**Background**

A consumer brand sells hobby electronics by mail order and in toy shops. It wants a folding GPS camera quadcopter for people who film on walks and holidays and have never flown before. The brand already owns the handset and the charging lead. A contract toy maker will build the craft. It has its own tool room and assembles by hand.

**Goals**

- Hover for 20 minutes on one charge.
- Lift at least 1.5 times its own weight continuously, to climb and to hold its place in a breeze.
- Open and fold by hand with no more than 5 N at the end of an arm, and stay open at full power.
- Aim the camera from the handset, from straight down to 60° above level.
- Warn of obstacles ahead, behind and on both sides. Shops sell this function as an extra, so the buyer must be able to add it without tools.
- Change the battery without tools, with a release force under 8 N.
- Let the owner replace a damaged blade with a small screwdriver.

**Constraints**

- 60,000 craft a year.
- Under 250 g ready to fly, the legal limit for the lightest class.
- Folded, it fits a pouch of 170 x 140 x 85 mm inside.
- A clumsy landing may put 10 N on a single foot.
- Dry weather, 0 to 40 °C, grass and dusty paths.
- The charging lead ends in a four-pole JST PH plug. The handset uses 2.4 GHz for control and 5 GHz Wi-Fi for video.
- This is a low-priced product, and cost decides between solutions that both work.
- Tools should open in a straight line. Each side-acting tool part needs a reason. Assemblers use hand screwdrivers and soldering irons.

The designer's answer:

## What the brief loads

I budget 227 g. Each rotor then carries 0.227 × 9.81 / 4 = 0.56 N in hover, and about 1.7 N at three times the weight. A foot stands 48.8 mm out from its hinge, so 10 N on it bends the arm with 0.49 N·m. That landing loads the arm far more than flight does.

## Large rotors, small pouch

Ideal hover power is inversely proportional to rotor diameter, so 20 minutes asks for large discs and the pouch asks for small ones.

| Option | At the brief's limits | Verdict |
|---|---|---|
| Fixed arms, swinging blades | Pods inside 140 mm stand at most 118 mm apart, which caps the discs at 118 mm; ideal hover power rises by a fifth | Loses flight time |
| Arms folding at two heights | One pair sits at least an arm's depth (8.7 mm) higher and needs its own legs and hinge seats | Loses on tooling |
| Level arms, rigid propellers | Folded axes on one side are 23 mm apart at one height; the propellers collide along the body, or reach 238 mm across it | Loses |
| Level arms, swinging blades | 154 x 126 x 73 mm folded | Chosen |

The hinges stand 107 mm apart lengthwise. Each 42.1 mm arm folds through 122.5°, which brings the pod axes 23.1 mm apart. The pods are 22.4 mm across, so 0.7 mm remains between them, and a longer arm would need hinges farther apart. Open, the rotor axes are 177 mm apart across and 146.5 mm lengthwise. Rotors of 141.6 mm leave 4.9 mm between discs.

## An arm that its own motor tries to fold

Each rotor's reaction pulls its arm toward the fold. The motor gives 4.55 mN·m per ampere (2,100 rpm per volt), so its 9 A peak makes 0.041 N·m.

A friction hinge clamped on two faces would need 0.041 / (2 × 0.2 × 3.6 mm) = 28 N of steady clamping, taking a friction coefficient of 0.2. A screw in plastic loses that as the plastic creeps.

I use a sprung plunger whose nose drops into a groove at each end of travel. The spring gives about 15 N there. With 35° flanks at 6 mm radius, 15 × tan 35° × 6 mm = 0.063 N·m without any help from friction. Climbing out raises the spring to 26 N, which takes 2.6 N at the pod before friction and an estimated 3 to 4 N greased. Each groove lies 4° past its stop, so the arm is pressed on the stop and does not rattle.

The arm's eye turns on a post between a seat on the lower shell and a collar on the upper one, with 0.15 mm above and below.

## Lift and current

The rotors are driven directly by 1503 outrunners. I estimate 6.5 mN·m each in hover. The steady 3 A gives 13.6 mN·m, and torque follows thrust, so continuous lift is about 2.1 times the weight.

Two 1,300 mAh cells in series hold 7.4 × 1.3 = 9.6 Wh. At 28 W in hover that is 20.6 minutes to an empty pack. Full throttle takes an estimated 18 A. The cells allow 32 A and the blade connector 30 A.

That connector sits at the pack's nose, 55 mm from the compass. Its two blades are 6 mm apart, so their field there is at most about 1.5 µT at the 3.8 A of hover, small beside the earth's 50 µT or so. The rear motors' current runs closer to the compass, in the main board; its effect is to be measured.

## Looking up, down and around

One servo inside the camera head tilts it through 180°. Its output is held in one cheek of the nose and the cables leave through a hollow trunnion in the other. The head weighs about 11 g. Even with its mass 10 mm off the axis it needs 1.1 mN·m, and the servo gives 17 steadily. Roll and yaw axes would add two more drives to a 250 g craft, so stabilisation is electronic.

The obstacle head has an infrared emitter on each of four sides. Four receivers would also work. One receiver under a dome that passes infrared, with a 90° cone mirror, sees all round and needs one channel. The head snaps into the top on a four-way header; one pin is pulled and its socket plugged, so it fits one way only.

## A pack that slides out

The pack enters from the tail and is held by a tongue moulded in its tray, 13 mm wide and 1.7 mm thick. The barb must rise 1.2 mm to leave the belly. That takes about 2.2 mm at the thumb pad, at 2.25 N/mm: 4.9 N. The charging socket is in the pack's nose, covered in flight.

## Materials and tools

At 60,000 a year moulds pay for every shaped plastic piece. Walls are mostly 1.2 mm, 1.4 mm in the two shells, with about 1° of draft.

| Pieces | Material | Process | What it asks |
|---|---|---|---|
| Shells, deck, arms, covers, camera, obstacle and pack halves, button | ABS | Injection moulding | Openings that reach the parting line |
| Pod rings, light bars, dome, port lenses | PC | Injection moulding | Glue seats out of sight |
| Blades, two hands | PA6-GF30 | Injection moulding | Thin edges, one pull |
| Detent plungers, tilt key | Acetal | Injection moulding | Flash kept off sliding faces |
| Echo mirror | ABS, chromed | Injection moulding, plating | Polished cone |
| Display window, lens window, bezel | PC sheet | Die cutting | Flat outlines |
| Detent springs | Spring steel | Coiling | Closed ends |
| Blade screws | C10C steel, nickel plated | Cold heading, thread rolling | Shoulder sets the blade's play |
| Five kinds of circuit board | FR4 | Etching, reflow | Wires marked by colour |
| Pads and tape | Foam | Die cutting | None |

Two tools need slides: the obstacle cap has four, one for each port, and the battery lid has one for its contact funnels. The arms come in two mirrored hands. One cover, plunger and ring serve all four.

Motors, servo, camera, video module, satellite receiver, cells, connectors and aerials are bought.

## Five wires past a hinge

Three motor wires and two light wires stand one above the other in each arm and pass beside the post. A glued sleeve takes their pull. Each has a loop under the main board, which takes up the fold and lets the board be held above the deck while the wires are soldered.

Assembly runs upward from the lower shell:

1. Close each arm with motor, light, spring and plunger inside.
2. Fit video module, nose lights, aerials and camera head in the lower shell, and set the arms on their spigots.
3. Add the deck, solder the wires and screw down the main board.
4. Connect the plugs and close the upper shell with four hinge screws and four shell screws.
5. Fit blades, obstacle head and pack.

A blade comes off with one cross-head screw. Changing an arm means opening the shells and unsoldering five wires. I accept that to save connectors.

## Check against the brief

| Target | Verdict |
|---|---|
| Under 250 g | Missed on paper with the larger cells that 20 min of hover need: 227 g budgeted; adding up the pieces gives about 234 g with the 1,300 mAh ones and 251 g with 1,840 mAh ones |
| Pouch 170 x 140 x 85 mm | Met: 154 x 126 x 73 mm with the blades laid along the body by hand, 131 mm wide if they lie along the folded arms |
| 20 min hover | Missed on paper: 20.6 min to empty at 227 g, but about 19.7 min at the 234 g of the added pieces; 16.5 min at 227 g if a fifth of the charge is kept. Before release the pack needs larger cells than the model's 1,300 mAh ones, sized so that 20 min leave charge for landing, and then a hover test. Keeping a fifth takes about 1,840 mAh: at the same charge per gram these add 17 g, hover rises to 32.6 W, and 0.8 × 13.6 Wh lasts 20 min. Only 16 g remain below 250 g, and pack and bay must grow round the cells as well. Still to be worked out are which other pieces become lighter, and how bay and latch make room |
| 1.5 times weight, continuous | To be tested; about 2.1 expected at 227 g, 1.9 at the 251 g with larger cells |
| Arm force under 5 N, stays open | Staying open met with a spring of nominal size: 0.063 N·m holds against 0.041. A third of a millimetre less squeeze would use up that margin, so the drawing must set limits for the spring's force at its fitted length. Force to be tested: 3 to 4 N expected while greased, more once dust gets in |
| Camera range | Met: straight down to straight up |
| Obstacles on four sides, added without tools | Fit met; sensing to be tested, as the front rotors sweep through the side beams; how the sensor tells blades from obstacles must be worked out first, or the side ports moved |
| Pack release under 8 N | Met at the latch: 4.9 N; the pull to part the contacts is to be tested |
| Blade change | Met: one screw |
| 10 N on one foot | To be tested; the arm is weakest at the wire opening beside its eye |
| Dry weather, 0 to 40 °C, dust | To be tested: motor heat in ABS pods; the motors are open to grit |
| Charging lead, handset | Socket met; radio link to be tested |
| Straight-opening tools | Met except for the cap and the lid |
| Low price | Not costed; pieces, tools and assembly are to be priced before release, and the cone mirror with its dome against four receivers |

One more weak spot: with the camera level, the front rotors reach into the upper corners of its 120° picture. This is still open: it takes a narrower lens or a cropped picture, and neither is in the model yet.

design.py (build123d, millimetres) builds the pieces and their assembly, and ends with product, the parts list, where each made piece names the folder of its shop programs. Its other words: bodies: what moves as one, the first standing still; joins: how the copies of a body hold; joints: a tree, each at 0 in the pose drawn; after: joints that move first; holds_by: the pair that keeps a setting, or hand, or load; stops: copies that meet at the end of a range; followers: pushed along until they touch; springs: their two ends; cables: drawn only; order: each copy with the way it comes from, and how far; show: about six seconds of the product at work; comes_out: pulls right out; limbs: a latch, tab or flap that bends as part of its piece; yearly: how many are made in a year; spec: the ratings, loads, sizes and flows of such a product; drives: what moves each axis; tools: tool points with their payload; balances: it walks, flies, swims or balances. Part 1 of 3:

FILE: design.py
"""Folding GPS camera quadcopter. The nose points to -y, +x is the craft's left."""

import math
from functools import cache

from build123d import *


# Mouldings
WALL, SHELL = 1.2, 1.4  # of small pieces and of the two shells
RIB = 1.0
DRAFT = 1.0  # degrees
RIB_DRAFT = 0.6  # degrees
PLAY = 0.15  # a side, between mouldings that move
GLUE_GAP = 0.05
NIP = 0.02  # a side, where a seat grips
LEAD_IN = 0.4
TAP_D, TAP_PILOT, TAP_CLEAR, TAP_WELL, TAP_BOSS = 1.7, 1.35, 2.0, 4.2, 3.8  # tapping screws and their holes
TAP_SHORT, TAP_MID, TAP_LONG = 5, 6, 7

# Hull
SEAM_Z = 29  # where the two shells meet
CHINE_Z = 19.5  # underside of the cheeks and flanks
HULL = [  # y, height of the crown, x and z of the valley, the ridge and the shoulder
    (-78, 43.5, 20, 43.5, 25, 48.5, 33, 44),
    (-57, 47, 20, 47, 25, 51.5, 33, 47),
    (-42, 50.5, 20, 50, 25, 53.8, 33, 49.3),
    (-35, 53, 19.5, 52.4, 25, 54.8, 32.5, 50.4),
    (-27, 55.4, 18.5, 54.6, 23.5, 55.8, 28.3, 51.6),
    (-19, 56.8, 17.5, 56, 21.5, 56, 25.3, 52.2),
    (-8, 57.3, 17, 56.6, 21, 56.2, 25, 52.2),
    (10, 56.5, 17, 55.8, 21, 55.4, 25, 51.5),
    (33, 54.5, 17, 53.8, 21, 53.4, 25, 49.7),
    (54, 51.8, 17, 51.1, 21, 50.7, 25, 47.2),
    (66, 50, 17, 49.3, 21, 48.9, 25, 45.4),
]
HULL_STEP = 4
NOSE_Y, NOSE_KNEE_Z, NOSE_SLOPE, NOSE_KNEE_R = -72.8, 44.3, 24, 6.5
CHIN_Z, CHIN_SLOPE = 26.5, 34
NOSE_FACETS = [(20, 3.9), (23.9, 0), (24.8, 0), (34, 4.3)]  # x, and how far the cheek's edge stands back there
NOTCH_X, NOTCH_Y, NOTCH_R = 21.5, -41.5, 1.5  # the camera's room between the cheeks
TAIL = [(SEAM_Z + 1.5, 62, 6), (46.5, 57.5, 8), (53, 52.5, 12), (62, 30, 12)]  # z, y and corner radius of the tail
KEEL_Z, KEEL_X, KEEL_Y = 14.3, 17.5, (-37, 59.5)
SPONSON_X, SPONSON_Z, SPONSON_R = 34.6, (24.5, 45.1), 5
SPONSON_RISE, SPONSON_FALL = 19, 3  # degrees, of its top toward the hull and toward the tail
SPONSON_Y, SPONSON_SWEEP, SPONSON_HEEL_X = (13, 61), 47, 26
SPONSON_CORNER = (4, 5)  # cut off its rear corner, across and along
SPONSON_BEVEL, SPONSON_CHAMFER = 2.6, (1.6, 68)  # its front face is bevelled on top and down the side: width, and sweep there

# Outriggers and arms
HINGE_X, HINGE_Y = 51.3, 53.5
ARM_ANGLE, FOLD = 28, 122.5  # degrees from square when open, and of travel
OUTRIGGER_R, OUTRIGGER_FLARE, OUTRIGGER_ROOT_X = 7.8, 3.5, 28
OUTRIGGER_Z = (25.7, 40.6)
SLOT_Z, SLOT_BACK = 38, 18
CLOSED_SIDE_END = 3.7  # it ends blunt
ARM_L, ARM_W = 42.1, 11
ARM_Z = (SEAM_Z + PLAY, SLOT_Z - PLAY)
POD_D, POD_TOP, POD_BLEND = 22.4, 48.3, 1.5
RING_H, RING_BORE = 2.0, 19.4
LEG_OUT, LEG_TOP, LEG_FOOT = 6.7, (5.9, 10.4), (4.6, 7.2)

# Motors and blades
BELL_D, BELL_Z = 18.6, (49.5, 57)
PIVOT_R = 5.3
ROOT_D, ROOT_H, END_PLAY = 6.4, 5.4, 0.1
BLADE = [  # along the blade, y of the leading and the trailing edge, their heights, thickness
    (1.9, 2.2, -2.2, 4.5, 4.2, 1.7),
    (6, 3.3, -3.2, 5, 3.4, 1.6),
    (12, 5.7, -5.8, 5.9, 2, 1.5),
    (19, 7.5, -8.3, 6.6, 0.9, 1.4),
    (28, 8.2, -9.8, 6.8, 0.5, 1.4),
    (39, 7.4, -9.2, 6.5, 1.3, 1.3),
    (51, 5.5, -7.1, 6, 2.9, 1.15),
    (60, 3.6, -4.7, 5.5, 4.1, 1.05),
    (65.5, 2.2, -2.6, 5.2, 4.7, 1.05),
]
AEROFOIL = [(0.04, 0.55), (0.14, 0.88), (0.32, 1)]  # shares of the chord from the round nose, and of the thickness there
BLADE_TAIL, BLADE_EDGE = (1.2, 0.92), 0.4  # over this length the section tapers from this thickness to the trailing edge's
BLADE_TIP_R = 1.6
BLADE_CAMBER = 0.05  # as a share of the chord beyond 4 mm
BLADE_SWING = (-134.5, 135)  # until one blade meets the other's root
CORNERS = {  # side, end, the rotor's angle as it stands, the swing of its two blades
    "front left": (1, -1, 58, (0, 3)),
    "front right": (-1, -1, 131, (2, -2)),
    "rear left": (1, 1, 137, (-1, 1)),
    "rear right": (-1, 1, 50, (-5, 5)),
}

# Camera head, about its tilt axis, the lens toward -y
TILT_Y, TILT_Z, TILT_UP = -58, 34.5, 38
CAMERA = [(13, 10.5, 15, 6.5), (17.5, 9, 11, 8)]  # x, half depth, half height, corner radius
HUB = [(8.7, 19.4), (7.4, 20.5), (0, 21)]  # radius, x
BEZEL_D, BEZEL_Y, BEZEL_BLEND, HOOD_H, HOOD_ANGLE = 25.6, 13, 2, 1.0, 90
FACE_D, GLASS_D, GLASS_T, FUNNEL_D = 23.2, 15, 0.5, 13.4

# Obstacle head
HEAD_Y, HEAD_Z = -17, (58.6, 68.3)
HEAD_W, HEAD_L, HEAD_R, HEAD_BEVEL = 20.6, 29, 2.4, 1.1
WINGS = [(15.3, 4.2, 8.4, 67.1), (13.2, 4.4, 7, 68.1)]  # x and half length at the tip, half length at the root, top
PANEL = (12, 20, 0.3)  # the sunk field on top
PORT_Z, PORT_D, PORT_OUT = 63.2, 5.6, 1.3
DOME_D, DOME_TOP = 5.4, 73

# Display window, button and light bars
WINDOW_Y, WINDOW_W, WINDOW_L, WINDOW_R, WINDOW_T = 19.5, 22, 28.5, 4, 0.5
WINDOW_Z, WINDOW_SLOPE = 55.55, 4.7
BUTTON_Y, BUTTON_W, BUTTON_L, BUTTON_TOP = 11.5, 10.6, 5.4, 57.6
EAR_T, EAR_PLAY = 1.1, 0.3
BAR_X, BAR_END_Y, BAR_FOOT_Z = (25.3, 30.4), (-57.2, -61), 21.8
BAR_PROUD, BAR_FLANGE, BAR_DEEP = 0.25, 0.9, 3.1

# Hinges
POST_D, SPIGOT_H, THRUST_D = 6, 5, 8.4  # the spigot holds an arm upright while the shells are open
HINGE_POCKET_D, HINGE_POCKET_Z, HINGE_WELL, HINGE_SEAT = 10.4, SEAM_Z - 2.1, 3.9, SEAM_Z + SPIGOT_H - 2.8
NEST_D, NEST_H = 3.4, 1.2  # the post's end sits this far in the spigot
EYE_WALL, EYE_OPEN, EYE_BUTT = 1.0, 4.4, 140  # the eye is open for the wires from this far along the arm round to this angle
HEEL_R, LUG_R, LUG_TOP = 6.1, (4.45, 7.3), SEAM_Z + 3.1  # the open arm's heel stops on a lug of the seat
FOLD_STOP_AT, FOLD_STOP_L = 12, 9
DETENT_AT, DETENT_LIFT, DETENT_FLANK = 6, 0.7, 35  # the flank's slope is taken at that radius
DETENT_TIP, DETENT_R = 3, (4.35, 6.75)  # half the nose's flat in degrees, and its two ends
DETENT_BIAS, DETENT_DROP = 4, 0.5  # degrees that each groove lies past its stop (0.4 mm, for 0.23 of play), and the travel left below the seated nose
PLUNGER_W, PLUNGER_PLAY, PLUNGER_Z = 3.5, 0.1, (SEAM_Z + 0.5, SEAM_Z + 1.5, SEAM_Z + 6.6)  # under and on its foot, top of its guide
PLUNGER_GUIDE, PLUNGER_HEEL = (8.8, 11.4), 1.2  # along the arm; the heel lies over the cover, which keeps plunger and spring in
SPRING_D, SPRING_WIRE, SPRING_COILS, SPRING_FREE = 3.2, 0.6, 5, 7.3
SPRING_Z = (PLUNGER_Z[1], ARM_Z[1] - WALL)
COVER_T, COVER_END, LEG_PLATE = 1.3, PLUNGER_GUIDE[1] - PLUNGER_HEEL + PLAY, 2.6  # the last is the thickness of the disc that carries the leg
COVER_SCREWS = [(16, 0), (ARM_L, 6.6), (ARM_L, -6.6)]
COVER_VENT_D, COVER_VENT = 2.6, (ARM_L - 4.8, 5.4)  # and across; the motor's air leaves the pod here
COVER_SEAT = ARM_Z[0] + 1.5  # under the screw heads
WIRES_V, WIRES_Z = -3.4, 34.2  # the five wires stand one above the other in the arm
SLEEVE, SLEEVE_AT, SLEEVE_WALL = (6, 1.55, 4.8), 25, 0.25
SLACK = (8, 7)  # length and depth of each arm wire's loop under the main board
CUP_D = TAP_WELL + 2 * RIB  # round a sunk screw head

# Inside the 1503 motor, from its mounting face
MOTOR_Z, MOTOR_FLOOR, MOTOR_HOLES_X, MOTOR_SCREW_L = 45.9, 1.6, 4.7, 4
MOTOR_H = BELL_Z[1] - MOTOR_Z
BASE_D, BASE_T, TUBE_D, TUBE_H = 15.4, 2.8, 6, 7
SHAFT_D, BEARING_D, BEARING_T, BEARING_Z = 2, 5, 1.5, (0.7, 5.5)  # 682 bearings
STATOR_D, STACK, STACK_Z, TEETH, POLES = 15, 3, 4.1, 9, 12
BELL_WALL, BELL_TOP, THREAD_RELIEF = 0.7, 3.1, 0.5
FLOOR_WINDOW_D, FLOOR_WINDOW_R = 4.4, 6.2  # for light, air and wires
SCREW_HEAD_D, SCREW_HEAD_H = 4.4, 1.0
SHOULDER_D, BLADE_THREAD, BLADE_THREAD_L = 3.2, 2, 3
ROOT_SINK, CROSS = 0.35, (2.6, 0.6, 0.8)  # the recess: span, width, depth
SHOULDER_L = ROOT_H - ROOT_SINK + 2 * END_PLAY

# Inside the camera head
TRUNNION_D, TRUNNION_BORE, TRUNNION_X, THRUST_X = 7, 4.2, 24.4, 21.35
KEY_W, KEY_HORN, KEY_X = 5, 5, 15.3
OUTPUT_SQUARE, OUTPUT_PRESS = 2.6, 0.06
SERVO_X, SERVO_W, SERVO_L = (-2, 13.2), 8.2, 16
SERVO_RIBS = (0.5, 10.5)
SENSOR_W, SENSOR_Y, BARREL_D, BARREL_Y = 12, 4.6, 7, 10.6
SENSOR_RIBS, SENSOR_NOTCH = 4.2, (1.4, 0.9)
CAMERA_SCREWS = [(-8.5, 8), (8.5, -8.5)]  # x, z
SADDLE_W, SADDLE_X = 10, (21.95, 23.7)

# Inside the obstacle head
HEAD_PLATE, HEAD_BOARD_Z, PORT_HOLE = 1.1, 60.9, 4.1
HEAD_SEAT, DOME_FLANGE_D, DOME_BORE, SHROUD = HEAD_BOARD_Z - 1.1, 6.4, 3.26, (-4.2, 4.2, -3.8, 3.3)
HEAD_SCREWS = [(5.4, -8.6), (-5.6, 9.9)]
HEAD_RESTS = [(-11.5, 12), (12.2, 5.6)]  # y and width of the ribs on which nose and tail stand
PLUG_Y, PLUG_SEAT_Z, PLUG_WELL, PLUG_HOLE = 5, 55.9, (14.8, 9.6), (11.4, 7.6)
HOOK_W, HOOK_T, BARB, CATCH_Z = 4, 1.1, 0.4, 49.6  # ramped, so that a light pull unplugs the head
PIN_PITCH, PIN_W, PIN_SOCKET_H = 2.54, 0.64, 8.5  # 2.54 mm pin header and socket

# Battery
FLOOR_Z = KEEL_Z + SHELL
PACK_W, PACK_L, PACK_H, PACK_Y = 27, 87, 26, -19
PACK_Z = FLOOR_Z + 0.5
PACK_SEAM, PACK_TOP, PACK_END = PACK_Z + PACK_H / 2, PACK_Z + PACK_H, PACK_Y + PACK_L
PACK_WALL, PACK_BEVEL, BAY_PLAY = 1.2, 5.5, 0.3
BAY_X = PACK_W / 2 + BAY_PLAY
BAY_GUIDE = (5, 10)  # ribs at the bay's end centre the pack over the first length, and run out at the second
PACK_KEY = (1, 1.6)  # a flange along the lid: upside down, it butts on the lower shell
GRIP_Y, GRIP_TOP_Y, GRIP_H = (62.6, 64.9), (59.9, 61.7), 14  # ribs on the tail's sides and top
CELL, CELL_Y, CELL_Z = (24, 60, 9.6), -6.2, PACK_Z + 3.6
CELL_PLAY = 0.2  # to the walls before and behind the cells
TAB_X, TAB_LAND = 5.6, (7, 4)  # for tabs 6 wide, 5.2 apart
CELL_PAD, CELL_PAD_X = (6, 50, 3), 7.8  # squeezed by a third, they hold the cells and let them swell
LATCH_W, LATCH_T, LATCH_Y, LATCH_CATCH, LATCH_BARB, LATCH_ANGLE = 13, 1.7, (38, 65.4), 55.3, 1.7, 6.5
THUMB_PAD = (12, 4.6, 2.2)
CONTACT_X, CONTACT_Z, CONTACT = 3, 37.2, (0.6, 5, 3)  # the two power blades
CONNECTOR_W, CONNECTOR_Y = 12, (-24.3, -19.3)
# The protection board stands between the tabs and the receptacle, so the flight current stays at the pack's nose, 55 mm from the compass.
GUARD_Y, GUARD_W, GUARD_H, GUARD_PINS = (-11.3, -10.3), 23.6, 23.2, 9.2  # its two faces, and the receptacle's pins above its middle
CHARGE_SOCKET = (11.9, 5, 6.6)  # JST PH, 4 poles, for the USB charging lead

# Deck and boards
DECK_Z, DECK_X, DECK_Y = PACK_TOP + 0.4, 15.3, (-27, 53)
SHELL_SCREWS = [(17, -35.3), (19.7, 48)]  # and mirrored
THIN_BOARD, MAIN_T = 0.8, 1.0
MAIN_W, MAIN_L, MAIN_Z, MAIN_SCREW = 43, 62, DECK_Z + WALL + 1, (18, 9)
PHASE_X, PHASE_Y, LAMP_Y = 19.4, (22.7, 19.3, 15.9), (28.6, 26.6)  # wire holes at each corner
NOSE_LAMP_X, NOSE_LAMP_Y = 16.6, (-29, -27)
SOCKETS = {"servo": (3, -5.5, -1), "video": (4, 5.5, -1), "display": (5, 10, 1), "receiver": (6, -11, 1)}  # JST SH: poles, x, end of the board
SOCKET_L, SOCKET_H, SOCKET_Y, PLUG_OUT = 4.25, 2.9, MAIN_L / 2 - 0.7, 2
BAROMETER, FOAM = (-8.5, 3), (6, 3)
AERIAL_X, AERIAL_Y, AERIAL_Z, AERIAL_D = 19.6, (-9, 14), 24, 3
AERIAL_FEED, AERIAL_TURN, COAX_Z = (18.6, -3.6), 65, 1.8  # U.FL socket, the way its plug points, and the lead's height over the board
DISPLAY_W, DISPLAY_Y, DISPLAY_Z, DISPLAY_SCREW = 35, (7, 31), 49.3, (14.2, 13)
DIGITS, DIGITS_Y, DISPLAY_OPENING = (15, 11, 2.5), 24, (16.4, 22.6)
DISPLAY_TAIL = (15.5, 22.5)  # middle of the row of wire holes
LOOP_X, LOOP_Y = 16.1, 51  # the lead's slack, which lets the upper shell be lifted and unplugged
SWITCH_W, SWITCH_H, SWITCH_TRAVEL = 4, 1.5, 0.25
LAMP_L, LAMP_W, LAMP_HOLES = 13, 6, (-4.9, 1.2)
POD_LAMP = (ARM_L - 2.3, 0, ARM_Z[0] + LEG_PLATE + GLUE_GAP)
NOSE_LAMP = (27.8, -55, CHINE_Z + SHELL + 2.3)
VIDEO_W, VIDEO_L, VIDEO_Y, VIDEO_Z, VIDEO_SCREW_X, FLOW_D = 26, 16, -29.3, 21, 10.6, 5
RECEIVER_W, RECEIVER_Y, TAPE_T = 16, 44, 0.8
TABS_Y = (-17, 2.5)
VENT_W, VENT_PITCH = 1.3, 2.8


def tan(degrees):
    return math.tan(math.radians(degrees))


def polar(radius, degrees):
    return Vector(radius, 0).rotate(Axis.Z, degrees)


def faired(rows, stations):
    """The rows at the given stations, on curves that pass through them and never overshoot."""
    rates = [[(v - u) / (b[0] - a[0]) for u, v in zip(a, b)] for a, b in zip(rows, rows[1:])]
    slopes = [rates[0], *([2 * p * q / (p + q) if p * q > 0 else 0 for p, q in zip(a, b)] for a, b in zip(rates, rates[1:])), rates[-1]]
    out = []
    for s in stations:
        k = max(i for i in range(len(rates)) if i == 0 or rows[i][0] <= s)
        h = rows[k + 1][0] - rows[k][0]
        t = (s - rows[k][0]) / h
        out.append([(1 + 2 * t) * (1 - t) ** 2 * a + t * (1 - t) ** 2 * h * p + t * t * (3 - 2 * t) * b + t * t * (t - 1) * h * q for a, b, p, q in zip(rows[k], rows[k + 1], slopes[k], slopes[k + 1])])
    return out


def set_in(points, inset):
    """An anticlockwise polygon with its sides moved inward, all alike or each by its own amount."""
    corners = [Vector(p) for p in points]
    insets = inset if isinstance(inset, list) else [inset] * len(corners)
    normals = [(b - a).normalized().rotate(Axis.Z, 90) for a, b in zip(corners, corners[1:] + corners[:1])]
    out = []
    for k, corner in enumerate(corners):
        m, n, p, q = normals[k - 1], normals[k], insets[k - 1], insets[k]
        c = m.dot(n)
        out.append(corner + ((m + n) * (p / (1 + c)) if p == q else (m * (p - q * c) + n * (q - p * c)) / (1 - c * c)))
    return out


def outline(points, radii, plane=Plane.XY):
    """A closed wire through the points, each corner rounded to its radius."""
    corners, edges, ends = [Vector(p) for p in points], [], []
    for k, (corner, radius) in enumerate(zip(corners, radii)):
        back, on = (corners[k - 1] - corner).normalized(), (corners[(k + 1) % len(corners)] - corner).normalized()
        reach = radius / tan(back.get_angle(on) / 2)
        ends.append((corner + back * reach, corner + on * reach, -back))
    for (start, end, way), after, radius in zip(ends, ends[1:] + ends[:1], radii):
        if radius:
            edges.append(Edge.make_tangent_arc(start, way, end))
        edges.append(Edge.make_line(end, after[0]))
    return plane.from_local_coords(Wire(edges))


def rounded_box(x0, x1, y0, y1, radius, z):
    return outline([(x0, y0), (x1, y0), (x1, y1), (x0, y1)], [radius] * 4, Plane.XY.offset(z))


def ruled(*sections):
    return Solid.make_loft(list(sections), ruled=True)


def slab(x0, x1, y0, y1, z0, z1, draft=0.0, radius=0.0):
    """A block that has these sizes at z1 and grows toward z0 by its draft."""
    g = abs(z1 - z0) * tan(draft)
    if not draft and not radius:
        return Solid.make_box(x1 - x0, y1 - y0, abs(z1 - z0), Plane((x0, y0, min(z0, z1))))
    return ruled(rounded_box(x0 - g, x1 + g, y0 - g, y1 + g, radius and radius + g, z0), rounded_box(x0, x1, y0, y1, radius, z1))


def peg(x, y, d, z0, z1, draft=0.0):
    """A post or core pin that is d across at z1 and grows toward z0 by its draft."""
    foot, height = Plane((x, y, z0), z_dir=(0, 0, z1 - z0)), abs(z1 - z0)
    return Solid.make_cone(d / 2 + height * tan(draft), d / 2, height, foot) if draft else Solid.make_cylinder(d / 2, height, foot)


def turned(profile, plane=Plane.XY):
    """A solid of revolution about the plane's z, from (radius, z) points."""
    return plane.location * Solid.revolve(Face(Wire.make_polygon([(r, 0, z) for r, z in profile])), 360, Axis.Z)


def ring_piece(radii, spans, z):
    """The outline of a piece of a ring about the z axis; each of its two arcs has its own span of angles."""
    inner, outer = ([polar(r, a), polar(r, (a + b) / 2), polar(r, b)] for r, (a, b) in zip(radii, spans))
    return Pos(0, 0, z) * Wire([Edge.make_three_point_arc(*outer), Edge.make_line(outer[2], inner[2]), Edge.make_three_point_arc(*inner[::-1]), Edge.make_line(inner[0], outer[0])])


def sector(radii, angles, z0, z1):
    """A piece of a ring about the z axis, that has these sizes at z1 and grows toward z0 by its draft."""
    sections = []
    for z in (z0, z1):
        grown = abs(z1 - z) * tan(DRAFT)
        ends = (radii[0] - grown, radii[1] + grown)
        sections.append(ring_piece(ends, [(angles[0] - math.degrees(grown / r), angles[1] + math.degrees(grown / r)) for r in ends], z))
    return ruled(*sections)


def detent_wedge(radii, z0, z1, wider=0.0):
    """The detent's nose, or its groove if wider by so many degrees a side. The flanks wind about the hinge, so they bear along their whole length."""
    half = lambda z: DETENT_TIP + wider + math.degrees((z - SEAM_Z + DETENT_LIFT) / (DETENT_AT * tan(DETENT_FLANK)))
    return ruled(*(ring_piece(radii, [(-half(z), half(z))] * 2, z) for z in (z0, z1)))


def both_sides(*shapes):
    return [*shapes, *(shape.mirror(Plane.YZ) for shape in shapes)]


def at_hinges(*shapes):
    """Copies on all four hinges of shapes drawn with x along the open arm and y away from the fold."""
    rear = [Pos(HINGE_X, HINGE_Y) * Rot(0, 0, ARM_ANGLE) * shape for shape in shapes]
    return both_sides(*rear, *(shape.mirror(Plane.XZ) for shape in rear))


# The skin. Each body takes the half (1 above the seam, -1 below) and an inset: 0 is the outside, the wall's thickness the room inside.


def hull_section(row, half, inset):
    y, crown, valley_x, valley_z, ridge_x, ridge_z, side, shoulder_z = row
    beyond = (side + 2 * tan(DRAFT), SEAM_Z - 2 * half)
    lean = lambda z: (side - abs(z - SEAM_Z) * tan(DRAFT), z)
    if half > 0:
        right, blends = [beyond, lean(shoulder_z), (ridge_x, ridge_z), (valley_x, valley_z), (valley_x / 2, crown)], [1.1, 0.9, 0.9, 7]
    else:
        right, blends = [beyond, lean(CHINE_Z)], [1.6]
    points = [(half * x, z) for x, z in right] + [(-half * x, z) for x, z in right[::-1]]
    corners = set_in(points, [inset] * (len(points) - 1) + [-inset])
    edges, last = [], corners[0]
    for k, blend in enumerate(blends + blends[::-1], 1):
        start, end = (corners[k] + (corners[k + step] - corners[k]).normalized() * blend for step in (-1, 1))
        edges += [Edge.make_line(last, start), Edge.make_bezier(start, corners[k], end)]
        last = end
    return Plane.XZ.offset(-y).from_local_coords(Wire([*edges, Edge.make_line(last, corners[-1]), Edge.make_line(corners[-1], corners[0])]))


def nose_section(x, back, half=0):
    """The side view of a cheek at x, its edge standing back so far. Half 0 is the whole height."""
    front = lambda z: (NOSE_Y + abs(z - SEAM_Z) * tan(1.5 * DRAFT) * (-1 if (z - SEAM_Z) * half < 0 else 1), z)
    knee, chin = front(NOSE_KNEE_Z), front(CHIN_Z)
    top = [(80, 80), (knee[0] + (80 - knee[1]) / tan(NOSE_SLOPE), 80), knee]
    bottom = [chin, (chin[0] + (CHIN_Z - 5) * tan(CHIN_SLOPE), 5), (80, 5)]
    knee_r, chin_r = NOSE_KNEE_R - 0.6 * back, 5 - 0.4 * back
    points, radii = {1: ([*top, front(10), (80, 10)], [0, 0, knee_r, 0, 0]), -1: ([(80, 45), front(45), *bottom], [0, 0, chin_r, 0, 0]),
                     0: ([*top, *bottom], [0, 0, knee_r, chin_r, 0, 0])}[half]
    return outline(set_in(points, back), radii, Plane.YZ.offset(x))


def facet_back(x):
    (x0, back0), (x1, back1) = NOSE_FACETS[-2:]
    return back0 + (x - x0) * (back1 - back0) / (x1 - x0)


@cache
def hull(half, inset):
    """The fuselage with its cheeks, running a little past the seam."""
    stations = range(HULL[0][0], HULL[-1][0] + 1, HULL_STEP)
    facets = [(-x, back) for x, back in NOSE_FACETS[::-1]] + NOSE_FACETS
    lean = lambda z: (z, TAIL[0][1] - (z - SEAM_Z) * half * tan(DRAFT), TAIL[0][2])
    tail = [lean(SEAM_Z - 6), lean(TAIL[0][0]), *TAIL[1:]] if half > 0 else [lean(SEAM_Z + 6), lean(SEAM_Z - 20)]
    flank, sweep = HULL[-1][6] + 1 - inset, 12
    with BuildPart() as body:
        add(Solid.make_loft([hull_section(row, half, inset) for row in faired(HULL, stations)]))
        add(ruled(*(nose_section(x, back + 1.3 * inset, half) for x, back in facets)), mode=Mode.INTERSECT)
        # rounded tail
        ends = [(z, y - inset * (1 + 0.5 * (z > TAIL[1][0])), r - inset) for z, y, r in tail]
        add(ruled(*(outline([(-40, -90), (40, -90), (40, sweep), (flank, sweep), (flank, y), (-flank, y), (-flank, sweep), (-40, sweep)], [0, 0, 0, 0, r, r, 0, 0], Plane.XY.offset(z)) for z, y, r in ends)), mode=Mode.INTERSECT)
        # the camera's room
        grown = inset - 6 * tan(DRAFT)
        add(slab(-NOTCH_X - grown, NOTCH_X + grown, -95, NOTCH_Y + grown, SEAM_Z + 40 * half, SEAM_Z - 6 * half, DRAFT, NOTCH_R + inset), mode=Mode.SUBTRACT)
    return body.part


def sponson(half, inset):
    """The swelling on the flank that carries a rear outrigger."""
    root, beyond, end = 18 + 2.5 * inset, SEAM_Z - 2.5 * half, SPONSON_Z[half > 0]
    side = lambda z: (SPONSON_X - (z - SEAM_Z) * half * tan(DRAFT), z)
    points = [(root, beyond), side(beyond), side(end), (root, end + half * (SPONSON_X - root) * tan(SPONSON_RISE))]
    section = set_in(points[::half], [-inset, inset, inset, 0] if half > 0 else [inset, inset, -inset, 0])
    flank, corner, fall = HULL[-1][6], SPONSON_X - SPONSON_CORNER[0], tan(SPONSON_FALL) * (half > 0)
    knee_x = SPONSON_X - SPONSON_CHAMFER[0]
    knee_y = SPONSON_Y[0] + (knee_x - flank) * tan(SPONSON_SWEEP)
    plan = [(10, SPONSON_Y[0] - 2), (flank - 2 / tan(SPONSON_SWEEP), SPONSON_Y[0] - 2), (knee_x, knee_y), (40, knee_y + (40 - knee_x) * tan(SPONSON_CHAMFER[1])),
            (40, SPONSON_Y[1] - (40 - corner) * SPONSON_CORNER[1] / SPONSON_CORNER[0]), (corner, SPONSON_Y[1]), (SPONSON_HEEL_X, SPONSON_Y[1]), (10, SPONSON_Y[1] - SPONSON_HEEL_X + 10)]
    brow = end - SPONSON_Y[0] * fall - SPONSON_BEVEL / 2
    levels = [(SEAM_Z - 8 * half, -8 * tan(DRAFT), 0)]
    levels += [(brow - inset / 2, (brow - SEAM_Z) * tan(DRAFT), 0), (brow + 6 - inset / 2, 1, 5)] if half > 0 else [(SEAM_Z - 12, 12 * tan(DRAFT), 0)]
    with BuildPart() as body:
        extrude(Face(outline(section, [0, 0, SPONSON_R - inset, 0][::half], Plane.XZ)), 70, dir=(fall * tan(DRAFT), 1, -fall))
        add(ruled(*(outline(set_in(plan, [lean + inset, lean + inset + bevel, lean + inset + 0.8 * bevel, 0, *[lean + inset] * 3, 0]), [0] * 8, Plane.XY.offset(z)) for z, lean, bevel in levels)), mode=Mode.INTERSECT)
    return body.part


def outrigger_plan(radius, z):
    """Round about the hinge and flaring toward the hull, where it is cut off parallel to the flank."""
    ends = []
    for side in (-1, 1):
        touch, way = polar(radius, side * (90 - OUTRIGGER_FLARE)), polar(1, 180 - side * OUTRIGGER_FLARE)
        square = polar(1, -ARM_ANGLE)
        ends.append((touch, touch + way * ((OUTRIGGER_ROOT_X + radius - OUTRIGGER_R - HINGE_X - touch.dot(square)) / way.dot(square))))
    (a, a_root), (b, b_root) = ends
    return Pos(0, 0, z) * Wire([Edge.make_line(a_root, a), Edge.make_three_point_arc(a, (radius, 0), b), Edge.make_line(b, b_root), Edge.make_line(b_root, a_root)])


def outrigger(half, inset):
    end = OUTRIGGER_Z[half > 0] - half * inset
    radius = lambda z: OUTRIGGER_R - inset - (z - SEAM_Z) * half * tan(DRAFT)
    edge = 0.7 - 0.4 * inset
    beyond = SEAM_Z - 3 * half
    return ruled(outrigger_plan(radius(beyond), beyond), outrigger_plan(radius(end - half * edge), end - half * edge), outrigger_plan(radius(end) - edge, end))


def keel(inset):
    rise, step = CHINE_Z + 0.3 - KEEL_Z + inset / 2, inset / 2
    foot = (-KEEL_X + step, KEEL_X - step, KEEL_Y[0] + step, KEEL_Y[1] - inset)
    return ruled(rounded_box(*foot, 3 - step, KEEL_Z + inset), rounded_box(foot[0] - rise + inset, foot[1] + rise - inset, foot[2] - (rise - inset) / 2, foot[3] + 0.3, 4.5 - step, KEEL_Z + rise + inset))


@cache
def skin(half, inset):
    """One half of the airframe as a solid, cut off at the seam; a room runs past it."""
    with BuildPart() as body:
        add(hull(half, inset))
        add(both_sides(sponson(half, inset)))
        add(at_hinges(outrigger(half, inset)))
        if half < 0:
            add(keel(inset))
        split(bisect_by=Plane.XY.offset(SEAM_Z - half * bool(inset)), keep=Keep.TOP if half > 0 else Keep.BOTTOM)
    return body.part


def bar_band(x0, x1, outer, inner):
    """The strip of the cheek's outer facet from x0 to x1, between two depths under the skin."""
    with BuildPart() as band:
        add(ruled(*(nose_section(x, facet_back(x) + outer) for x in (x0, x1))))
        add(ruled(*(nose_section(x, facet_back(x) + inner) for x in (x0 - 0.5, x1 + 0.5))), mode=Mode.SUBTRACT)
    return band.part


def bar_bounds(gap, flange=0.0, past=0.0):
    """What a light bar takes up: widest at the seam, slanted at its upper end."""
    slant = (BAR_END_Y[1] - BAR_END_Y[0]) / (BAR_X[1] - BAR_X[0])
    sections = []
    for z in (BAR_FOOT_Z - gap - past, SEAM_Z, 56):
        lean = abs(z - SEAM_Z) * tan(RIB_DRAFT)
        x0, x1 = BAR_X[0] - 0.2 - gap - past + lean, BAR_X[1] + 0.2 + gap - lean + flange
        sections.append(outline([(x0, -80), (x1, -80), *((x, BAR_END_Y[0] + gap + past - lean + (x - BAR_X[0]) * slant) for x in (x1, x0))], [0] * 4, Plane.XY.offset(z)))
    return ruled(*sections)


def arm_body(inset, top=None):
    """The beam of an arm, from its eye into the pod."""
    foot, top = ARM_Z[0] - bool(inset), top or ARM_Z[1] - inset
    sections = []
    for z, less in ((foot, 0), (top - 0.4, 0), (top, 0.4)):
        r = ARM_W / 2 - inset - (z - ARM_Z[0]) * tan(DRAFT) - less
        sections.append(Pos(0, 0, z) * Wire([Edge.make_line((0, -r), (ARM_L, -r)), Edge.make_line((ARM_L, -r), (ARM_L, r)), Edge.make_line((ARM_L, r), (0, r)), Edge.make_three_point_arc((0, r), (-r, 0), (0, -r))]))
    return ruled(*sections)


def pod_radius(z):
    return POD_D / 2 - (z - ARM_Z[0]) * tan(RIB_DRAFT)


def arm_skin():
    """Beam and pod, blended where they meet."""
    with BuildPart() as body:
        add(arm_body(0))
        add(peg(ARM_L, 0, 2 * pod_radius(POD_TOP), ARM_Z[0], POD_TOP, RIB_DRAFT))
        fillet(body.edges(Select.NEW).filter_by_position(Axis.Z, ARM_Z[0] + 1, SLOT_Z), POD_BLEND)
    return body.part


def leg_section(z, inset=0.0):
    t = z / ARM_Z[0]
    thick, wide = (foot + (top - foot) * t - 2 * inset for top, foot in zip(LEG_TOP, LEG_FOOT))
    middle = ARM_L + LEG_OUT
    return rounded_box(middle - thick / 2, middle + thick / 2, -wide / 2, wide / 2, max(1.2 - inset, 0.4), z)


def blade_rows():
    first, last = BLADE[0][0], BLADE[-1][0]
    return faired(BLADE, [first + (last - first) * k / 20 for k in range(21)])


def blade_point(row, share, thick=0.0):
    """A point of a blade's section, so far along the chord from the nose, and half of thick above the camber line."""
    x, lead_y, trail_y, lead_z, trail_z, _ = row
    rise = BLADE_CAMBER * (lead_y - trail_y - 4) * 4 * share * (1 - share)
    return Vector(x, lead_y + share * (trail_y - lead_y), lead_z + share * (trail_z - lead_z) + rise + thick / 2)


def blade_section(row):
    """An aerofoil: one curve from the trailing edge round the nose and back."""
    chord, most, (taper, knee) = row[1] - row[2], row[5], BLADE_TAIL
    aft = 1 - min(taper / chord, 0.2)
    side = [(share, full * most) for share, full in AEROFOIL] + [(0.6, (most + knee) / 2 + 0.05), (aft - 0.08, knee + 0.07), (aft, knee), (1, BLADE_EDGE)]
    around = [(share, thick, 1) for share, thick in side[::-1]] + [(0, 0, 0)] + [(share, thick, -1) for share, thick in side]
    points = [blade_point(row, share, way * thick) for share, thick, way in around]
    return Wire([Edge.make_spline(points, parameters=[-way * math.sqrt(share) for share, _, way in around]), Edge.make_line(points[-1], points[0])])


def camera_section(x, depth, height, radius):
    """Top and bottom lean from the parting, for draft."""
    lean = depth * tan(2 * DRAFT)
    points = [(depth, lean - height), (depth, height - lean), (0, height), (-depth, height - lean), (-depth, lean - height), (0, -height)]
    return outline(points, [radius, radius, 0, radius, radius, 0], Plane.YZ.offset(x))


@cache
def camera_body(inset):
    rows = [(x - inset * share, depth - inset, height - inset, radius - inset) for (x, depth, height, radius), share in zip(CAMERA, (0.4, 1))]
    hub = [(max(r - inset, 0), x - inset * (0.5 if k == 0 else 1)) for k, (r, x) in enumerate(HUB)]
    with BuildPart() as body:
        add(ruled(*(camera_section(-x, *rest) for x, *rest in rows[::-1]), *(camera_section(*row) for row in rows)))
        ends = [(rows[-1][0] - 0.02 - abs(y) * tan(DRAFT), y) for y in (-BEZEL_Y, 0, BEZEL_Y)]
        add(ruled(*(outline(ends + [(-x, -y) for x, y in ends], [0] * 6, Plane.XY.offset(z)) for z in (-20, 20))), mode=Mode.INTERSECT)
        add(turned([(r, -x) for r, x in hub[::-1]] + hub, Plane.YZ))
        add(peg(0, 0, BEZEL_D - 2 * inset, 7, BEZEL_Y - inset - GLASS_T * bool(inset), 3).rotate(Axis.X, 90))
        if not inset:
            fillet(body.edges(Select.NEW), BEZEL_BLEND)
    return body.part


@cache
def head_body(inset):
    """The obstacle head, about its own middle in plan."""
    foot = HEAD_Z[0] - bool(inset)
    levels = lambda top: [(foot, inset), (top - HEAD_BEVEL - inset / 2, inset + 0.15), (top - inset, inset / 2 + HEAD_BEVEL + 0.15)]
    with BuildPart() as body:
        add(ruled(*(rounded_box(less - HEAD_W / 2, HEAD_W / 2 - less, less - HEAD_L / 2, HEAD_L / 2 - less, HEAD_R - less, z) for z, less in levels(HEAD_Z[1] - PANEL[2] * bool(inset)))))
        for tip_x, tip, root, top in WINGS[:1] if inset else WINGS:
            inner = HEAD_W / 2 - 3
            spread = tip + (root - tip) * (tip_x - inner) / (tip_x - HEAD_W / 2)
            plan = [(inner, -spread), (tip_x, -tip), (tip_x, tip), (inner, spread)]
            add(both_sides(ruled(*(outline(set_in(plan, [less, less, less, 0]), [0, 0.8, 0.8, 0], Plane.XY.offset(z)) for z, less in levels(top)))))
    return body.part


# Airframe


def mirrored(places):
    return [(side * x, y) for x, y in places for side in (1, -1)]


def along_y(shape):
    """Lays a shape's z along -y, the way the camera looks, and its y upright."""
    return shape.rotate(Axis.X, 90)


def window_plane():
    return Plane((0, WINDOW_Y, WINDOW_Z), x_dir=(1, 0, 0), z_dir=(0, tan(WINDOW_SLOPE), 1))


def arm_slot():
    """The outrigger is open toward the fold."""
    side = ARM_W / 2 + PLAY
    plan = [(-SLOT_BACK, -11.5), (10, -11.5), (10, 9), (CLOSED_SIDE_END, 9), (CLOSED_SIDE_END, side), (-5, side), (-SLOT_BACK, 0)]
    return ruled(*(outline(set_in(plan, (z - ARM_Z[0]) * tan(DRAFT)), [0] * 7, Plane.XY.offset(z)) for z in (SEAM_Z - 2, SLOT_Z)))


def fold_stop():
    """A rib square to the folded arm, tied back to the outrigger's side."""
    face, top, foot = ARM_W / 2 + 0.02, OUTRIGGER_Z[1] - SHELL + 0.3, SEAM_Z + 0.5
    rib = Rot(0, 0, -FOLD) * slab(FOLD_STOP_AT - SHELL / 2, FOLD_STOP_AT + SHELL / 2, -face - FOLD_STOP_L, -face, top, foot, RIB_DRAFT)
    return [rib, slab(-SLOT_BACK - 0.3 - SHELL, -SLOT_BACK - 0.3, -OUTRIGGER_R - 0.4, -2.2, top, foot + 0.3, RIB_DRAFT)]


def tilt_seats():
    """The slot that grips the tilt key's horn on the left, and the round seat of the trunnion on the right."""
    grip, reach = KEY_W / 2 - NIP, (NOTCH_X - 1, TRUNNION_X + 1)
    return [slab(*reach, TILT_Y - grip, TILT_Y + grip, TILT_Z - KEY_HORN, TILT_Z + KEY_W / 2),
            Solid.make_cylinder(TRUNNION_D / 2 + 0.1, reach[1] - reach[0], Plane((-reach[1], TILT_Y, TILT_Z), z_dir=(1, 0, 0)))]


def bay_guides(face, z0, z1):
    """Tapered ribs on both walls of the battery bay, whose faces stand at this x at z1."""
    plan = [(face, PACK_Y + 0.5), (BAY_X + 0.5, PACK_Y + 0.5), (BAY_X + 0.5, PACK_Y + BAY_GUIDE[1]), (BAY_X + 0.2, PACK_Y + BAY_GUIDE[1]), (face, PACK_Y + BAY_GUIDE[0])]
    return both_sides(ruled(*(outline(set_in(plan, -abs(z - z1) * tan(RIB_DRAFT)), [0] * 5, Plane.XY.offset(z)) for z in (z0, z1))))


@cache
def openings(half):
    """What is cut out of a shell's sides, all open toward the seam."""
    beyond = SEAM_Z - 2 * half
    cuts = both_sides(bar_band(BAR_X[0] - 0.4, BAR_X[1] + 1.5, -1, BAR_DEEP) & bar_bounds(0.1))
    cuts.append(slab(-BAY_X, BAY_X, TAIL[1][1] - 3, TAIL[0][1] + 3, beyond, DECK_Z if half > 0 else FLOOR_Z, RIB_DRAFT))
    if half > 0:
        cuts.append(slab(-BAY_X - PACK_KEY[0], BAY_X + PACK_KEY[0], TAIL[1][1], TAIL[0][1] + 2, beyond, PACK_SEAM + PACK_KEY[1] + 0.5, RIB_DRAFT))
        cuts += at_hinges(arm_slot()) + tilt_seats()
        cuts += both_sides(slab(NOTCH_X - 1, TRUNNION_X + 1, TILT_Y - SADDLE_W / 2 - 0.1, TILT_Y + SADDLE_W / 2 + 0.1, beyond, TILT_Z + 0.05, RIB_DRAFT))
    return cuts


def top_recesses(grown=0.0):
    """Seats for the display window and for the obstacle head's plug."""
    w, l, (a, b), y = WINDOW_W / 2 + 0.1 + grown, WINDOW_L / 2 + 0.1 + grown, (size / 2 + grown for size in PLUG_WELL), HEAD_Y + PLUG_Y
    return [window_plane().location * slab(-w, w, -l, l, 3, -WINDOW_T - GLUE_GAP - grown, WINDOW_SLOPE + DRAFT, WINDOW_R + grown),
            slab(-a, a, y - b, y + b, 60, PLUG_SEAT_Z - grown, DRAFT, 0.6 + grown)]


def hinge_post(root, end):
    """Half of a hinge's pin, with draft and a lead-in."""
    way, radius = math.copysign(1, end - root), POST_D / 2 - 0.05
    return turned([(0, root), (radius + abs(end - root) * tan(RIB_DRAFT), root), (radius, end - way * LEAD_IN), (radius - LEAD_IN, end), (0, end)])

def make_upper_shell():
    deck_top, board_top, cheek = DECK_Z + WALL, DISPLAY_Z + THIN_BOARD, OUTRIGGER_Z[1] - SHELL
    post_end, plug_y = SEAM_Z + SPIGOT_H, HEAD_Y + PLUG_Y
    with BuildPart() as fittings:
        add([peg(x, y, TAP_BOSS, 58, deck_top, RIB_DRAFT) for x, y in mirrored(SHELL_SCREWS)])
        add([peg(x, y, TAP_BOSS, 58, board_top, RIB_DRAFT) for x, y in mirrored([DISPLAY_SCREW])])
        add(top_recesses(SHELL))
        add(skin(1, SHELL / 2), mode=Mode.INTERSECT)
    with BuildPart() as shell:
        add(skin(1, 0))
        add(skin(1, SHELL), mode=Mode.SUBTRACT)
        add(openings(1), mode=Mode.SUBTRACT)
        add(fittings.part)
        add(top_recesses(), mode=Mode.SUBTRACT)
        # hinge posts with their thrust collars, and the stops for the folded arms
        add(at_hinges(peg(0, 0, THRUST_D, cheek + 0.3, SLOT_Z, DRAFT)))
        add(at_hinges(hinge_post(cheek, post_end), peg(0, 0, NEST_D, post_end, post_end - NEST_H, 5), *fold_stop()))
        with BuildSketch(Plane.XY.offset(board_top + 0.2)):
            with Locations((0, WINDOW_Y - 0.5)):
                RectangleRounded(*DISPLAY_OPENING, 1.5)
            with Locations((0, plug_y)):
                Rectangle(*PLUG_HOLE)
        extrude(amount=8, mode=Mode.SUBTRACT)
        # two tabs for the obstacle head's hooks
        for side in (1, -1):
            faces = sorted(plug_y + side * (PLUG_HOLE[1] / 2 + 0.06 + t) for t in (0, SHELL))
            add(slab(-HOOK_W / 2 - 1, HOOK_W / 2 + 1, *faces, PLUG_SEAT_Z - SHELL + 0.3, CATCH_Z, RIB_DRAFT))
        # pilot holes
        add(at_hinges(peg(0, 0, TAP_PILOT - 0.15, SEAM_Z, cheek - 0.2, RIB_DRAFT)), mode=Mode.SUBTRACT)
        add([peg(x, y, TAP_PILOT, deck_top - 1, deck_top + 6) for x, y in mirrored(SHELL_SCREWS)], mode=Mode.SUBTRACT)
        add([peg(x, y, TAP_PILOT, board_top - 1, board_top + TAP_SHORT - THIN_BOARD + 0.5) for x, y in mirrored([DISPLAY_SCREW])], mode=Mode.SUBTRACT)
    return shell.part


def belly_wells(grown=0.0):
    """Where screw heads are sunk into the lower shell from below."""
    return [*(peg(x, y, TAP_WELL + 2 * grown, KEEL_Z - 2, DECK_Z - WALL + grown, RIB_DRAFT) for x, y in mirrored(SHELL_SCREWS)),
            *at_hinges(peg(0, 0, HINGE_POCKET_D + 2 * grown, OUTRIGGER_Z[0] - 1, HINGE_POCKET_Z + grown, DRAFT)),
            *at_hinges(peg(0, 0, HINGE_WELL + 2 * grown, OUTRIGGER_Z[0], HINGE_SEAT + grown, RIB_DRAFT))]


def lamp_rests(x, y, z, foot):
    """Two low ribs along x under a light board."""
    return [slab(x - 3, x + LAMP_L / 2 - 1, y + side * 1.9 - SHELL / 2, y + side * 1.9 + SHELL / 2, foot, z - GLUE_GAP) for side in (-1, 1)]


def make_lower_shell():
    flank = HULL[-1][6] - SHELL
    with BuildPart() as reach:
        add(skin(-1, SHELL / 2))
        add(slab(-40, 40, -70, 60, SEAM_Z - 0.3, DECK_Z + 1))
    with BuildPart() as fittings:
        # battery bay: side walls with their guides, end stop and two runners
        add(both_sides(slab(BAY_X + 0.1, BAY_X + 0.1 + WALL, PACK_Y - WALL - 0.15, 64, KEEL_Z, SEAM_Z - 1, RIB_DRAFT)))
        add(bay_guides(PACK_W / 2 + 0.08, KEEL_Z, SEAM_Z - 1.5))
        add(slab(-BAY_X - 0.5, BAY_X + 0.5, PACK_Y - WALL - 0.1, PACK_Y - 0.1, KEEL_Z, PACK_Z + 5, RIB_DRAFT))
        add(both_sides(slab(10.2, 10.2 + SHELL, PACK_Y - 0.5, KEEL_Y[1] - 2, KEEL_Z, PACK_Z - 0.05)))
        # screw columns, bosses for the video module, cradles for the aerials
        add([peg(x, y, CUP_D, KEEL_Z, DECK_Z, RIB_DRAFT) for x, y in mirrored(SHELL_SCREWS)])
        add(both_sides(slab(BAY_X + 0.6, SHELL_SCREWS[1][0], SHELL_SCREWS[1][1] - WALL / 2, SHELL_SCREWS[1][1] + WALL / 2, KEEL_Z, SEAM_Z - 1.5, RIB_DRAFT)))
        add([peg(x, y, TAP_BOSS, KEEL_Z, VIDEO_Z, RIB_DRAFT) for x, y in mirrored([(VIDEO_SCREW_X, VIDEO_Y)])])
        add(both_sides(*(slab(BAY_X + 0.6, flank + 2, y - SHELL / 2, y + SHELL / 2, KEEL_Z, AERIAL_Z, RIB_DRAFT) for y in (AERIAL_Y[0] + 4, AERIAL_Y[1] - 4))))
        # saddles of the camera's bearings, rests of the nose lights
        add(both_sides(slab(*SADDLE_X, TILT_Y - SADDLE_W / 2, TILT_Y + SADDLE_W / 2, CHINE_Z, TILT_Z - 0.05, RIB_DRAFT)))
        add(both_sides(*(Pos(*NOSE_LAMP[:2]) * Rot(0, 0, -90) * rest for rest in lamp_rests(0, 0, NOSE_LAMP[2], CHINE_Z))))
        add(reach.part, mode=Mode.INTERSECT)
    with BuildPart() as shell:
        add(skin(-1, 0))
        add(skin(-1, SHELL), mode=Mode.SUBTRACT)
        add(openings(-1), mode=Mode.SUBTRACT)
        add(fittings.part)
        add([peg(x, y, CUP_D + 0.7, CHINE_Z + 0.5, KEEL_Z, DRAFT) for x, y in mirrored(SHELL_SCREWS)])
        # tabs that line the upper shell's flanks up
        for outer, top in ((flank - 0.15, SEAM_Z + 2), (flank + 0.4, SEAM_Z - 0.2)):
            add(both_sides(*(slab(flank - 1.9, outer, y - WALL / 2, y + WALL / 2, CHINE_Z + 0.8, top, RIB_DRAFT) for y in TABS_Y)))
        # hinge seats: a raised track with a groove at each end of the fold, a spigot, and the lug for the arm's heel
        add(at_hinges(peg(0, 0, 2 * OUTRIGGER_R - 0.7, OUTRIGGER_Z[0] + SHELL - 0.3, SEAM_Z, DRAFT)))
        add(at_hinges(hinge_post(SEAM_Z - 0.3, SEAM_Z + SPIGOT_H), sector(LUG_R, (EYE_BUTT + 0.6, 181), SEAM_Z - 0.1, LUG_TOP)))
        groove = detent_wedge((DETENT_R[0] - PLAY, DETENT_R[1] + PLAY), SEAM_Z - DETENT_LIFT - 0.35, SEAM_Z + 0.1, DETENT_BIAS + 0.05)
        grooves = [groove.rotate(Axis.Z, angle) for angle in (DETENT_BIAS, -FOLD - DETENT_BIAS)]
        add(at_hinges(*grooves, peg(0, 0, NEST_D + 0.2, SEAM_Z + SPIGOT_H + 0.1, SEAM_Z + SPIGOT_H - NEST_H, 5)), mode=Mode.SUBTRACT)
        add(belly_wells() + tilt_seats(), mode=Mode.SUBTRACT)
        add(at_hinges(peg(0, 0, TAP_CLEAR, OUTRIGGER_Z[0], SLOT_Z)) + [peg(x, y, TAP_CLEAR, SLOT_Z, DECK_Z + 1) for x, y in mirrored(SHELL_SCREWS)], mode=Mode.SUBTRACT)
        add([peg(x, y, TAP_PILOT, FLOOR_Z + 0.3, VIDEO_Z + 1) for x, y in mirrored([(VIDEO_SCREW_X, VIDEO_Y)])], mode=Mode.SUBTRACT)
        add([along_y(peg(side * AERIAL_X, AERIAL_Z, AERIAL_D + 2 * GLUE_GAP, -AERIAL_Y[1], -AERIAL_Y[0])) for side in (1, -1)], mode=Mode.SUBTRACT)
        # belly: flow camera's eye, vents and the battery's catch
        with BuildSketch(Plane.XY.offset(KEEL_Z - 1)):
            with Locations((0, VIDEO_Y)):
                Circle(FLOW_D / 2 + 0.3)
            with Locations((0, VIDEO_Y + 0.5)):
                with GridLocations(4 * VENT_PITCH, 0, 2, 1):
                    SlotOverall(11, VENT_W, rotation=90)
            with Locations((0, 0)):
                with GridLocations(9.6, VENT_PITCH, 2, 9):
                    SlotOverall(8, VENT_W)
            with Locations((0, LATCH_CATCH + 0.4)):
                Rectangle(LATCH_W + 1, 5.4, align=(Align.CENTER, Align.MAX))
        extrude(amount=SHELL + 1.1, mode=Mode.SUBTRACT)
    return shell.part


def make_deck():
    """The roof of the battery bay. It carries the main board and is clamped between the shells."""
    with BuildPart() as deck:
        with BuildSketch(Plane.XY.offset(DECK_Z)):
            with Locations((0, sum(DECK_Y) / 2)):
                RectangleRounded(2 * DECK_X, DECK_Y[1] - DECK_Y[0], 1.5)
            with Locations(*mirrored(SHELL_SCREWS)):
                Circle(CUP_D / 2 + 0.15 + RIB)
            with Locations(*mirrored([(DECK_X - 2, DECK_Y[0] - 3)])):
                Rectangle(4, 11)
            with Locations((0, SHELL_SCREWS[1][1])):
                Rectangle(2 * SHELL_SCREWS[1][0], 6)
            with GridLocations(2 * MAIN_SCREW[0] - 2, 2 * MAIN_SCREW[1], 2, 2):
                RectangleRounded(7, 5.4, 2.4)
            with Locations((0, -4), (0, 21)):
                RectangleRounded(19, 21, 3, mode=Mode.SUBTRACT)
            with Locations((0, sum(CONNECTOR_Y) / 2)):
                Rectangle(CONNECTOR_W + 0.4, CONNECTOR_Y[1] - CONNECTOR_Y[0] + 0.3, mode=Mode.SUBTRACT)
                Rectangle(2 * CONTACT_X + 2, 12, align=(Align.CENTER, Align.MIN), mode=Mode.SUBTRACT)
        extrude(amount=WALL)
        add(both_sides(slab(BAY_X + 0.1, BAY_X + 0.1 + RIB, PACK_Y, 42, DECK_Z + 0.5, DECK_Z - 3.5, RIB_DRAFT)))
        add(bay_guides(PACK_W / 2, DECK_Z + 0.4, DECK_Z - 3.2))
        for x, y in mirrored(SHELL_SCREWS):
            add(peg(x, y, CUP_D + 0.3 + 2 * RIB, DECK_Z - 1.2, DECK_Z))
            add([peg(x, y, CUP_D + 0.3, DECK_Z - 2, DECK_Z), peg(x, y, TAP_CLEAR, DECK_Z - 2, MAIN_Z)], mode=Mode.SUBTRACT)
        for x, y in main_screws():
            add([peg(x, y, TAP_BOSS, DECK_Z + 0.5, MAIN_Z), peg(x, y, TAP_BOSS, DECK_Z + 0.5, DECK_Z - 2.6, RIB_DRAFT)])
            add(peg(x, y, TAP_PILOT, DECK_Z - 4, MAIN_Z + 1), mode=Mode.SUBTRACT)
    return deck.part


def main_screws():
    return mirrored([MAIN_SCREW, (MAIN_SCREW[0], -MAIN_SCREW[1])])


@cache
def make_light_bar_left():
    wide = (BAR_X[0] - 0.4, BAR_X[1] + 1.5)
    with BuildPart() as bar:
        add(bar_band(*wide, -BAR_PROUD, BAR_DEEP))
        add(bar_bounds(0, BAR_FLANGE), mode=Mode.INTERSECT)
        # the flange lies behind the cheek's skin
        add(bar_band(wide[0], wide[1] + 0.2, -2, 1.3 * SHELL + GLUE_GAP).cut(bar_bounds(0, 0, 1)), mode=Mode.SUBTRACT)
    return bar.part


def make_light_bar_right():
    with BuildPart() as bar:
        add(make_light_bar_left())
        mirror(about=Plane.YZ, mode=Mode.REPLACE)
    return bar.part


def make_display_window():
    with BuildPart() as window:
        with BuildSketch():
            RectangleRounded(WINDOW_W, WINDOW_L, WINDOW_R)
            with Locations((0, BUTTON_Y - WINDOW_Y)):
                SlotOverall(BUTTON_W + 2 * PLAY + 0.1, BUTTON_L + 2 * PLAY + 0.1, mode=Mode.SUBTRACT)
        extrude(amount=WINDOW_T)
    return window.part


def button_ears():
    """Top of the ears that keep the button under the window; their play leaves the switch released."""
    return WINDOW_Z - WINDOW_T - (BUTTON_Y + 1.5 - WINDOW_Y) * tan(WINDOW_SLOPE) - EAR_PLAY


def make_power_button():
    foot = button_ears() - EAR_T
    with BuildPart() as button:
        with BuildSketch(Plane.XY.offset(foot)):
            SlotOverall(BUTTON_W, BUTTON_L)
        extrude(amount=BUTTON_TOP - foot, taper=DRAFT)
        fillet(button.edges().group_by(Axis.Z)[-1], 0.5)
        with BuildSketch(Plane.XY.offset(foot)):
            RectangleRounded(BUTTON_W + 2.4, 3, 0.5)
        extrude(amount=EAR_T)
        with BuildSketch(Plane.XY.offset(foot)):
            SlotOverall(BUTTON_W - 2 * WALL, BUTTON_L - 2 * WALL)
        extrude(amount=BUTTON_TOP - foot - WALL, taper=DRAFT, mode=Mode.SUBTRACT)
        add(peg(0, 0, 1.6, BUTTON_TOP - WALL, DISPLAY_Z + THIN_BOARD + SWITCH_H, RIB_DRAFT))
    return button.part


# Arms, about the hinge: x along the arm, y away from the fold in arm A


def eye_window():
    butt = polar(8, EYE_BUTT)
    plan = [(0, 0), (butt.X, butt.Y), (butt.X, -7), (EYE_OPEN, -7), (EYE_OPEN, -3.5), (EYE_OPEN + 2, -2), (EYE_OPEN + 2, 0)]
    return ruled(*(outline(set_in(plan, (z - ARM_Z[0]) * tan(DRAFT)), [0] * 7, Plane.XY.offset(z)) for z in (ARM_Z[0] - 1, ARM_Z[1] - WALL)))


def pod_cup(grown=0.0):
    return peg(ARM_L, 0, 2 * (pod_radius(POD_TOP) - 1.1 + grown), POD_TOP + 1, MOTOR_Z - grown)


@cache
def make_arm_a():
    ceiling, floor, boss_end = ARM_Z[1] - WALL, MOTOR_Z - MOTOR_FLOOR, ARM_Z[0] + LEG_PLATE
    with BuildPart() as arm:
        add([arm_skin(), sector((ARM_W / 2 - 1, HEEL_R), (EYE_BUTT - 35, EYE_BUTT + 5), ARM_Z[0], LUG_TOP)])
        channel = arm_body(WALL).cut(slab(-10, EYE_OPEN - 0.6, -10, 10, ARM_Z[0] - 3, SLOT_Z, RIB_DRAFT))
        add([channel, eye_window(), peg(ARM_L, 0, 2 * (pod_radius(floor) - WALL), ARM_Z[0] - 1, floor, RIB_DRAFT), pod_cup()], mode=Mode.SUBTRACT)
        # the eye, the detent's pocket, and the rib that carries the arm's load into them
        side, back, bore = PLUNGER_W / 2 + PLUNGER_PLAY, PLUNGER_GUIDE[1] + PLUNGER_PLAY, POST_D / 2 + 0.1
        add(slab(back, COVER_SCREWS[0][0], -RIB / 2, RIB / 2, ceiling + 0.3, COVER_SEAT + 1.3, RIB_DRAFT))
        add(peg(0, 0, POST_D + 2 * PLAY + 2 * EYE_WALL, ceiling + 0.3, ARM_Z[0], RIB_DRAFT))
        add([slab(POST_D / 2, end, -side - 0.9, side + 0.9, ceiling + 0.3, foot, RIB_DRAFT) for end, foot in ((COVER_END - PLAY, ARM_Z[0]), (back + RIB, ARM_Z[0] + COVER_T + PLAY))])
        lean = (ceiling - PLUNGER_Z[0]) * tan(RIB_DRAFT)
        pocket = slab(DETENT_R[0] - PLUNGER_PLAY + lean, back - lean, lean - side, side - lean, ARM_Z[0] - 1, ceiling, RIB_DRAFT)
        add(pocket.cut(slab(DETENT_AT + SPRING_D / 2 + PLUNGER_PLAY, PLUNGER_GUIDE[0] - 0.2, -3, 3, ceiling + 0.3, PLUNGER_Z[1] + 2.4, RIB_DRAFT)), mode=Mode.SUBTRACT)
        mouth = bore + (ARM_Z[1] - ARM_Z[0]) * tan(RIB_DRAFT)
        add(turned([(0, SEAM_Z), (bore + LEAD_IN + PLAY, SEAM_Z), (bore, ARM_Z[0] + LEAD_IN), (mouth, ARM_Z[1] - LEAD_IN), (mouth + LEAD_IN + PLAY, SLOT_Z), (0, SLOT_Z)]), mode=Mode.SUBTRACT)
        # three ribs in the pod take the leg's load
        for angle in (0, 120, 240):
            add(Pos(ARM_L, 0) * Rot(0, 0, angle) * slab(POD_D / 2 - 2.4, POD_D / 2 - 0.9, -WALL / 2, WALL / 2, floor + 0.3, ARM_Z[0] + LEG_PLATE, RIB_DRAFT))
        # bosses for the cover; the two in the pod are tied to its wall and cored from above
        for x, y in COVER_SCREWS:
            add(peg(x, y, TAP_BOSS, (floor if y else ceiling) + 0.3, boss_end, RIB_DRAFT))
            if y:
                add(slab(x - RIB / 2, x + RIB / 2, *sorted((y, math.copysign(POD_D / 2 - 0.9, y))), floor + 0.3, boss_end + 0.5, RIB_DRAFT))
                add(peg(x, y, 1.7, MOTOR_Z + 1, ceiling + 1.2, RIB_DRAFT), mode=Mode.SUBTRACT)
            add(peg(x, y, TAP_PILOT, boss_end - 1, ceiling), mode=Mode.SUBTRACT)
        # the motor's floor
        with BuildSketch(Plane.XY.offset(floor - 0.1)):
            with Locations((ARM_L, 0)):
                Circle(2)
                with GridLocations(2 * MOTOR_HOLES_X, 0, 2, 1):
                    Circle(1.1)
                with PolarLocations(FLOOR_WINDOW_R + 0.6, 4, 45):
                    Circle(FLOOR_WINDOW_D / 2 - 0.3)
        extrude(amount=MOTOR_FLOOR + 1, mode=Mode.SUBTRACT)
    return arm.part


def make_arm_b():
    with BuildPart() as arm:
        add(make_arm_a())
        mirror(about=Plane.XZ, mode=Mode.REPLACE)
    return arm.part


def cover_wells(grown=0.0):
    return [peg(x, y, TAP_WELL + 2 * grown, ARM_Z[0] - 0.5, COVER_SEAT + grown) for x, y in COVER_SCREWS]


def leg_core(grown=0.0):
    return ruled(leg_section(8.5 - grown, 1.2 - grown), leg_section(ARM_Z[0] + LEG_PLATE + 1, 1.2 - grown))
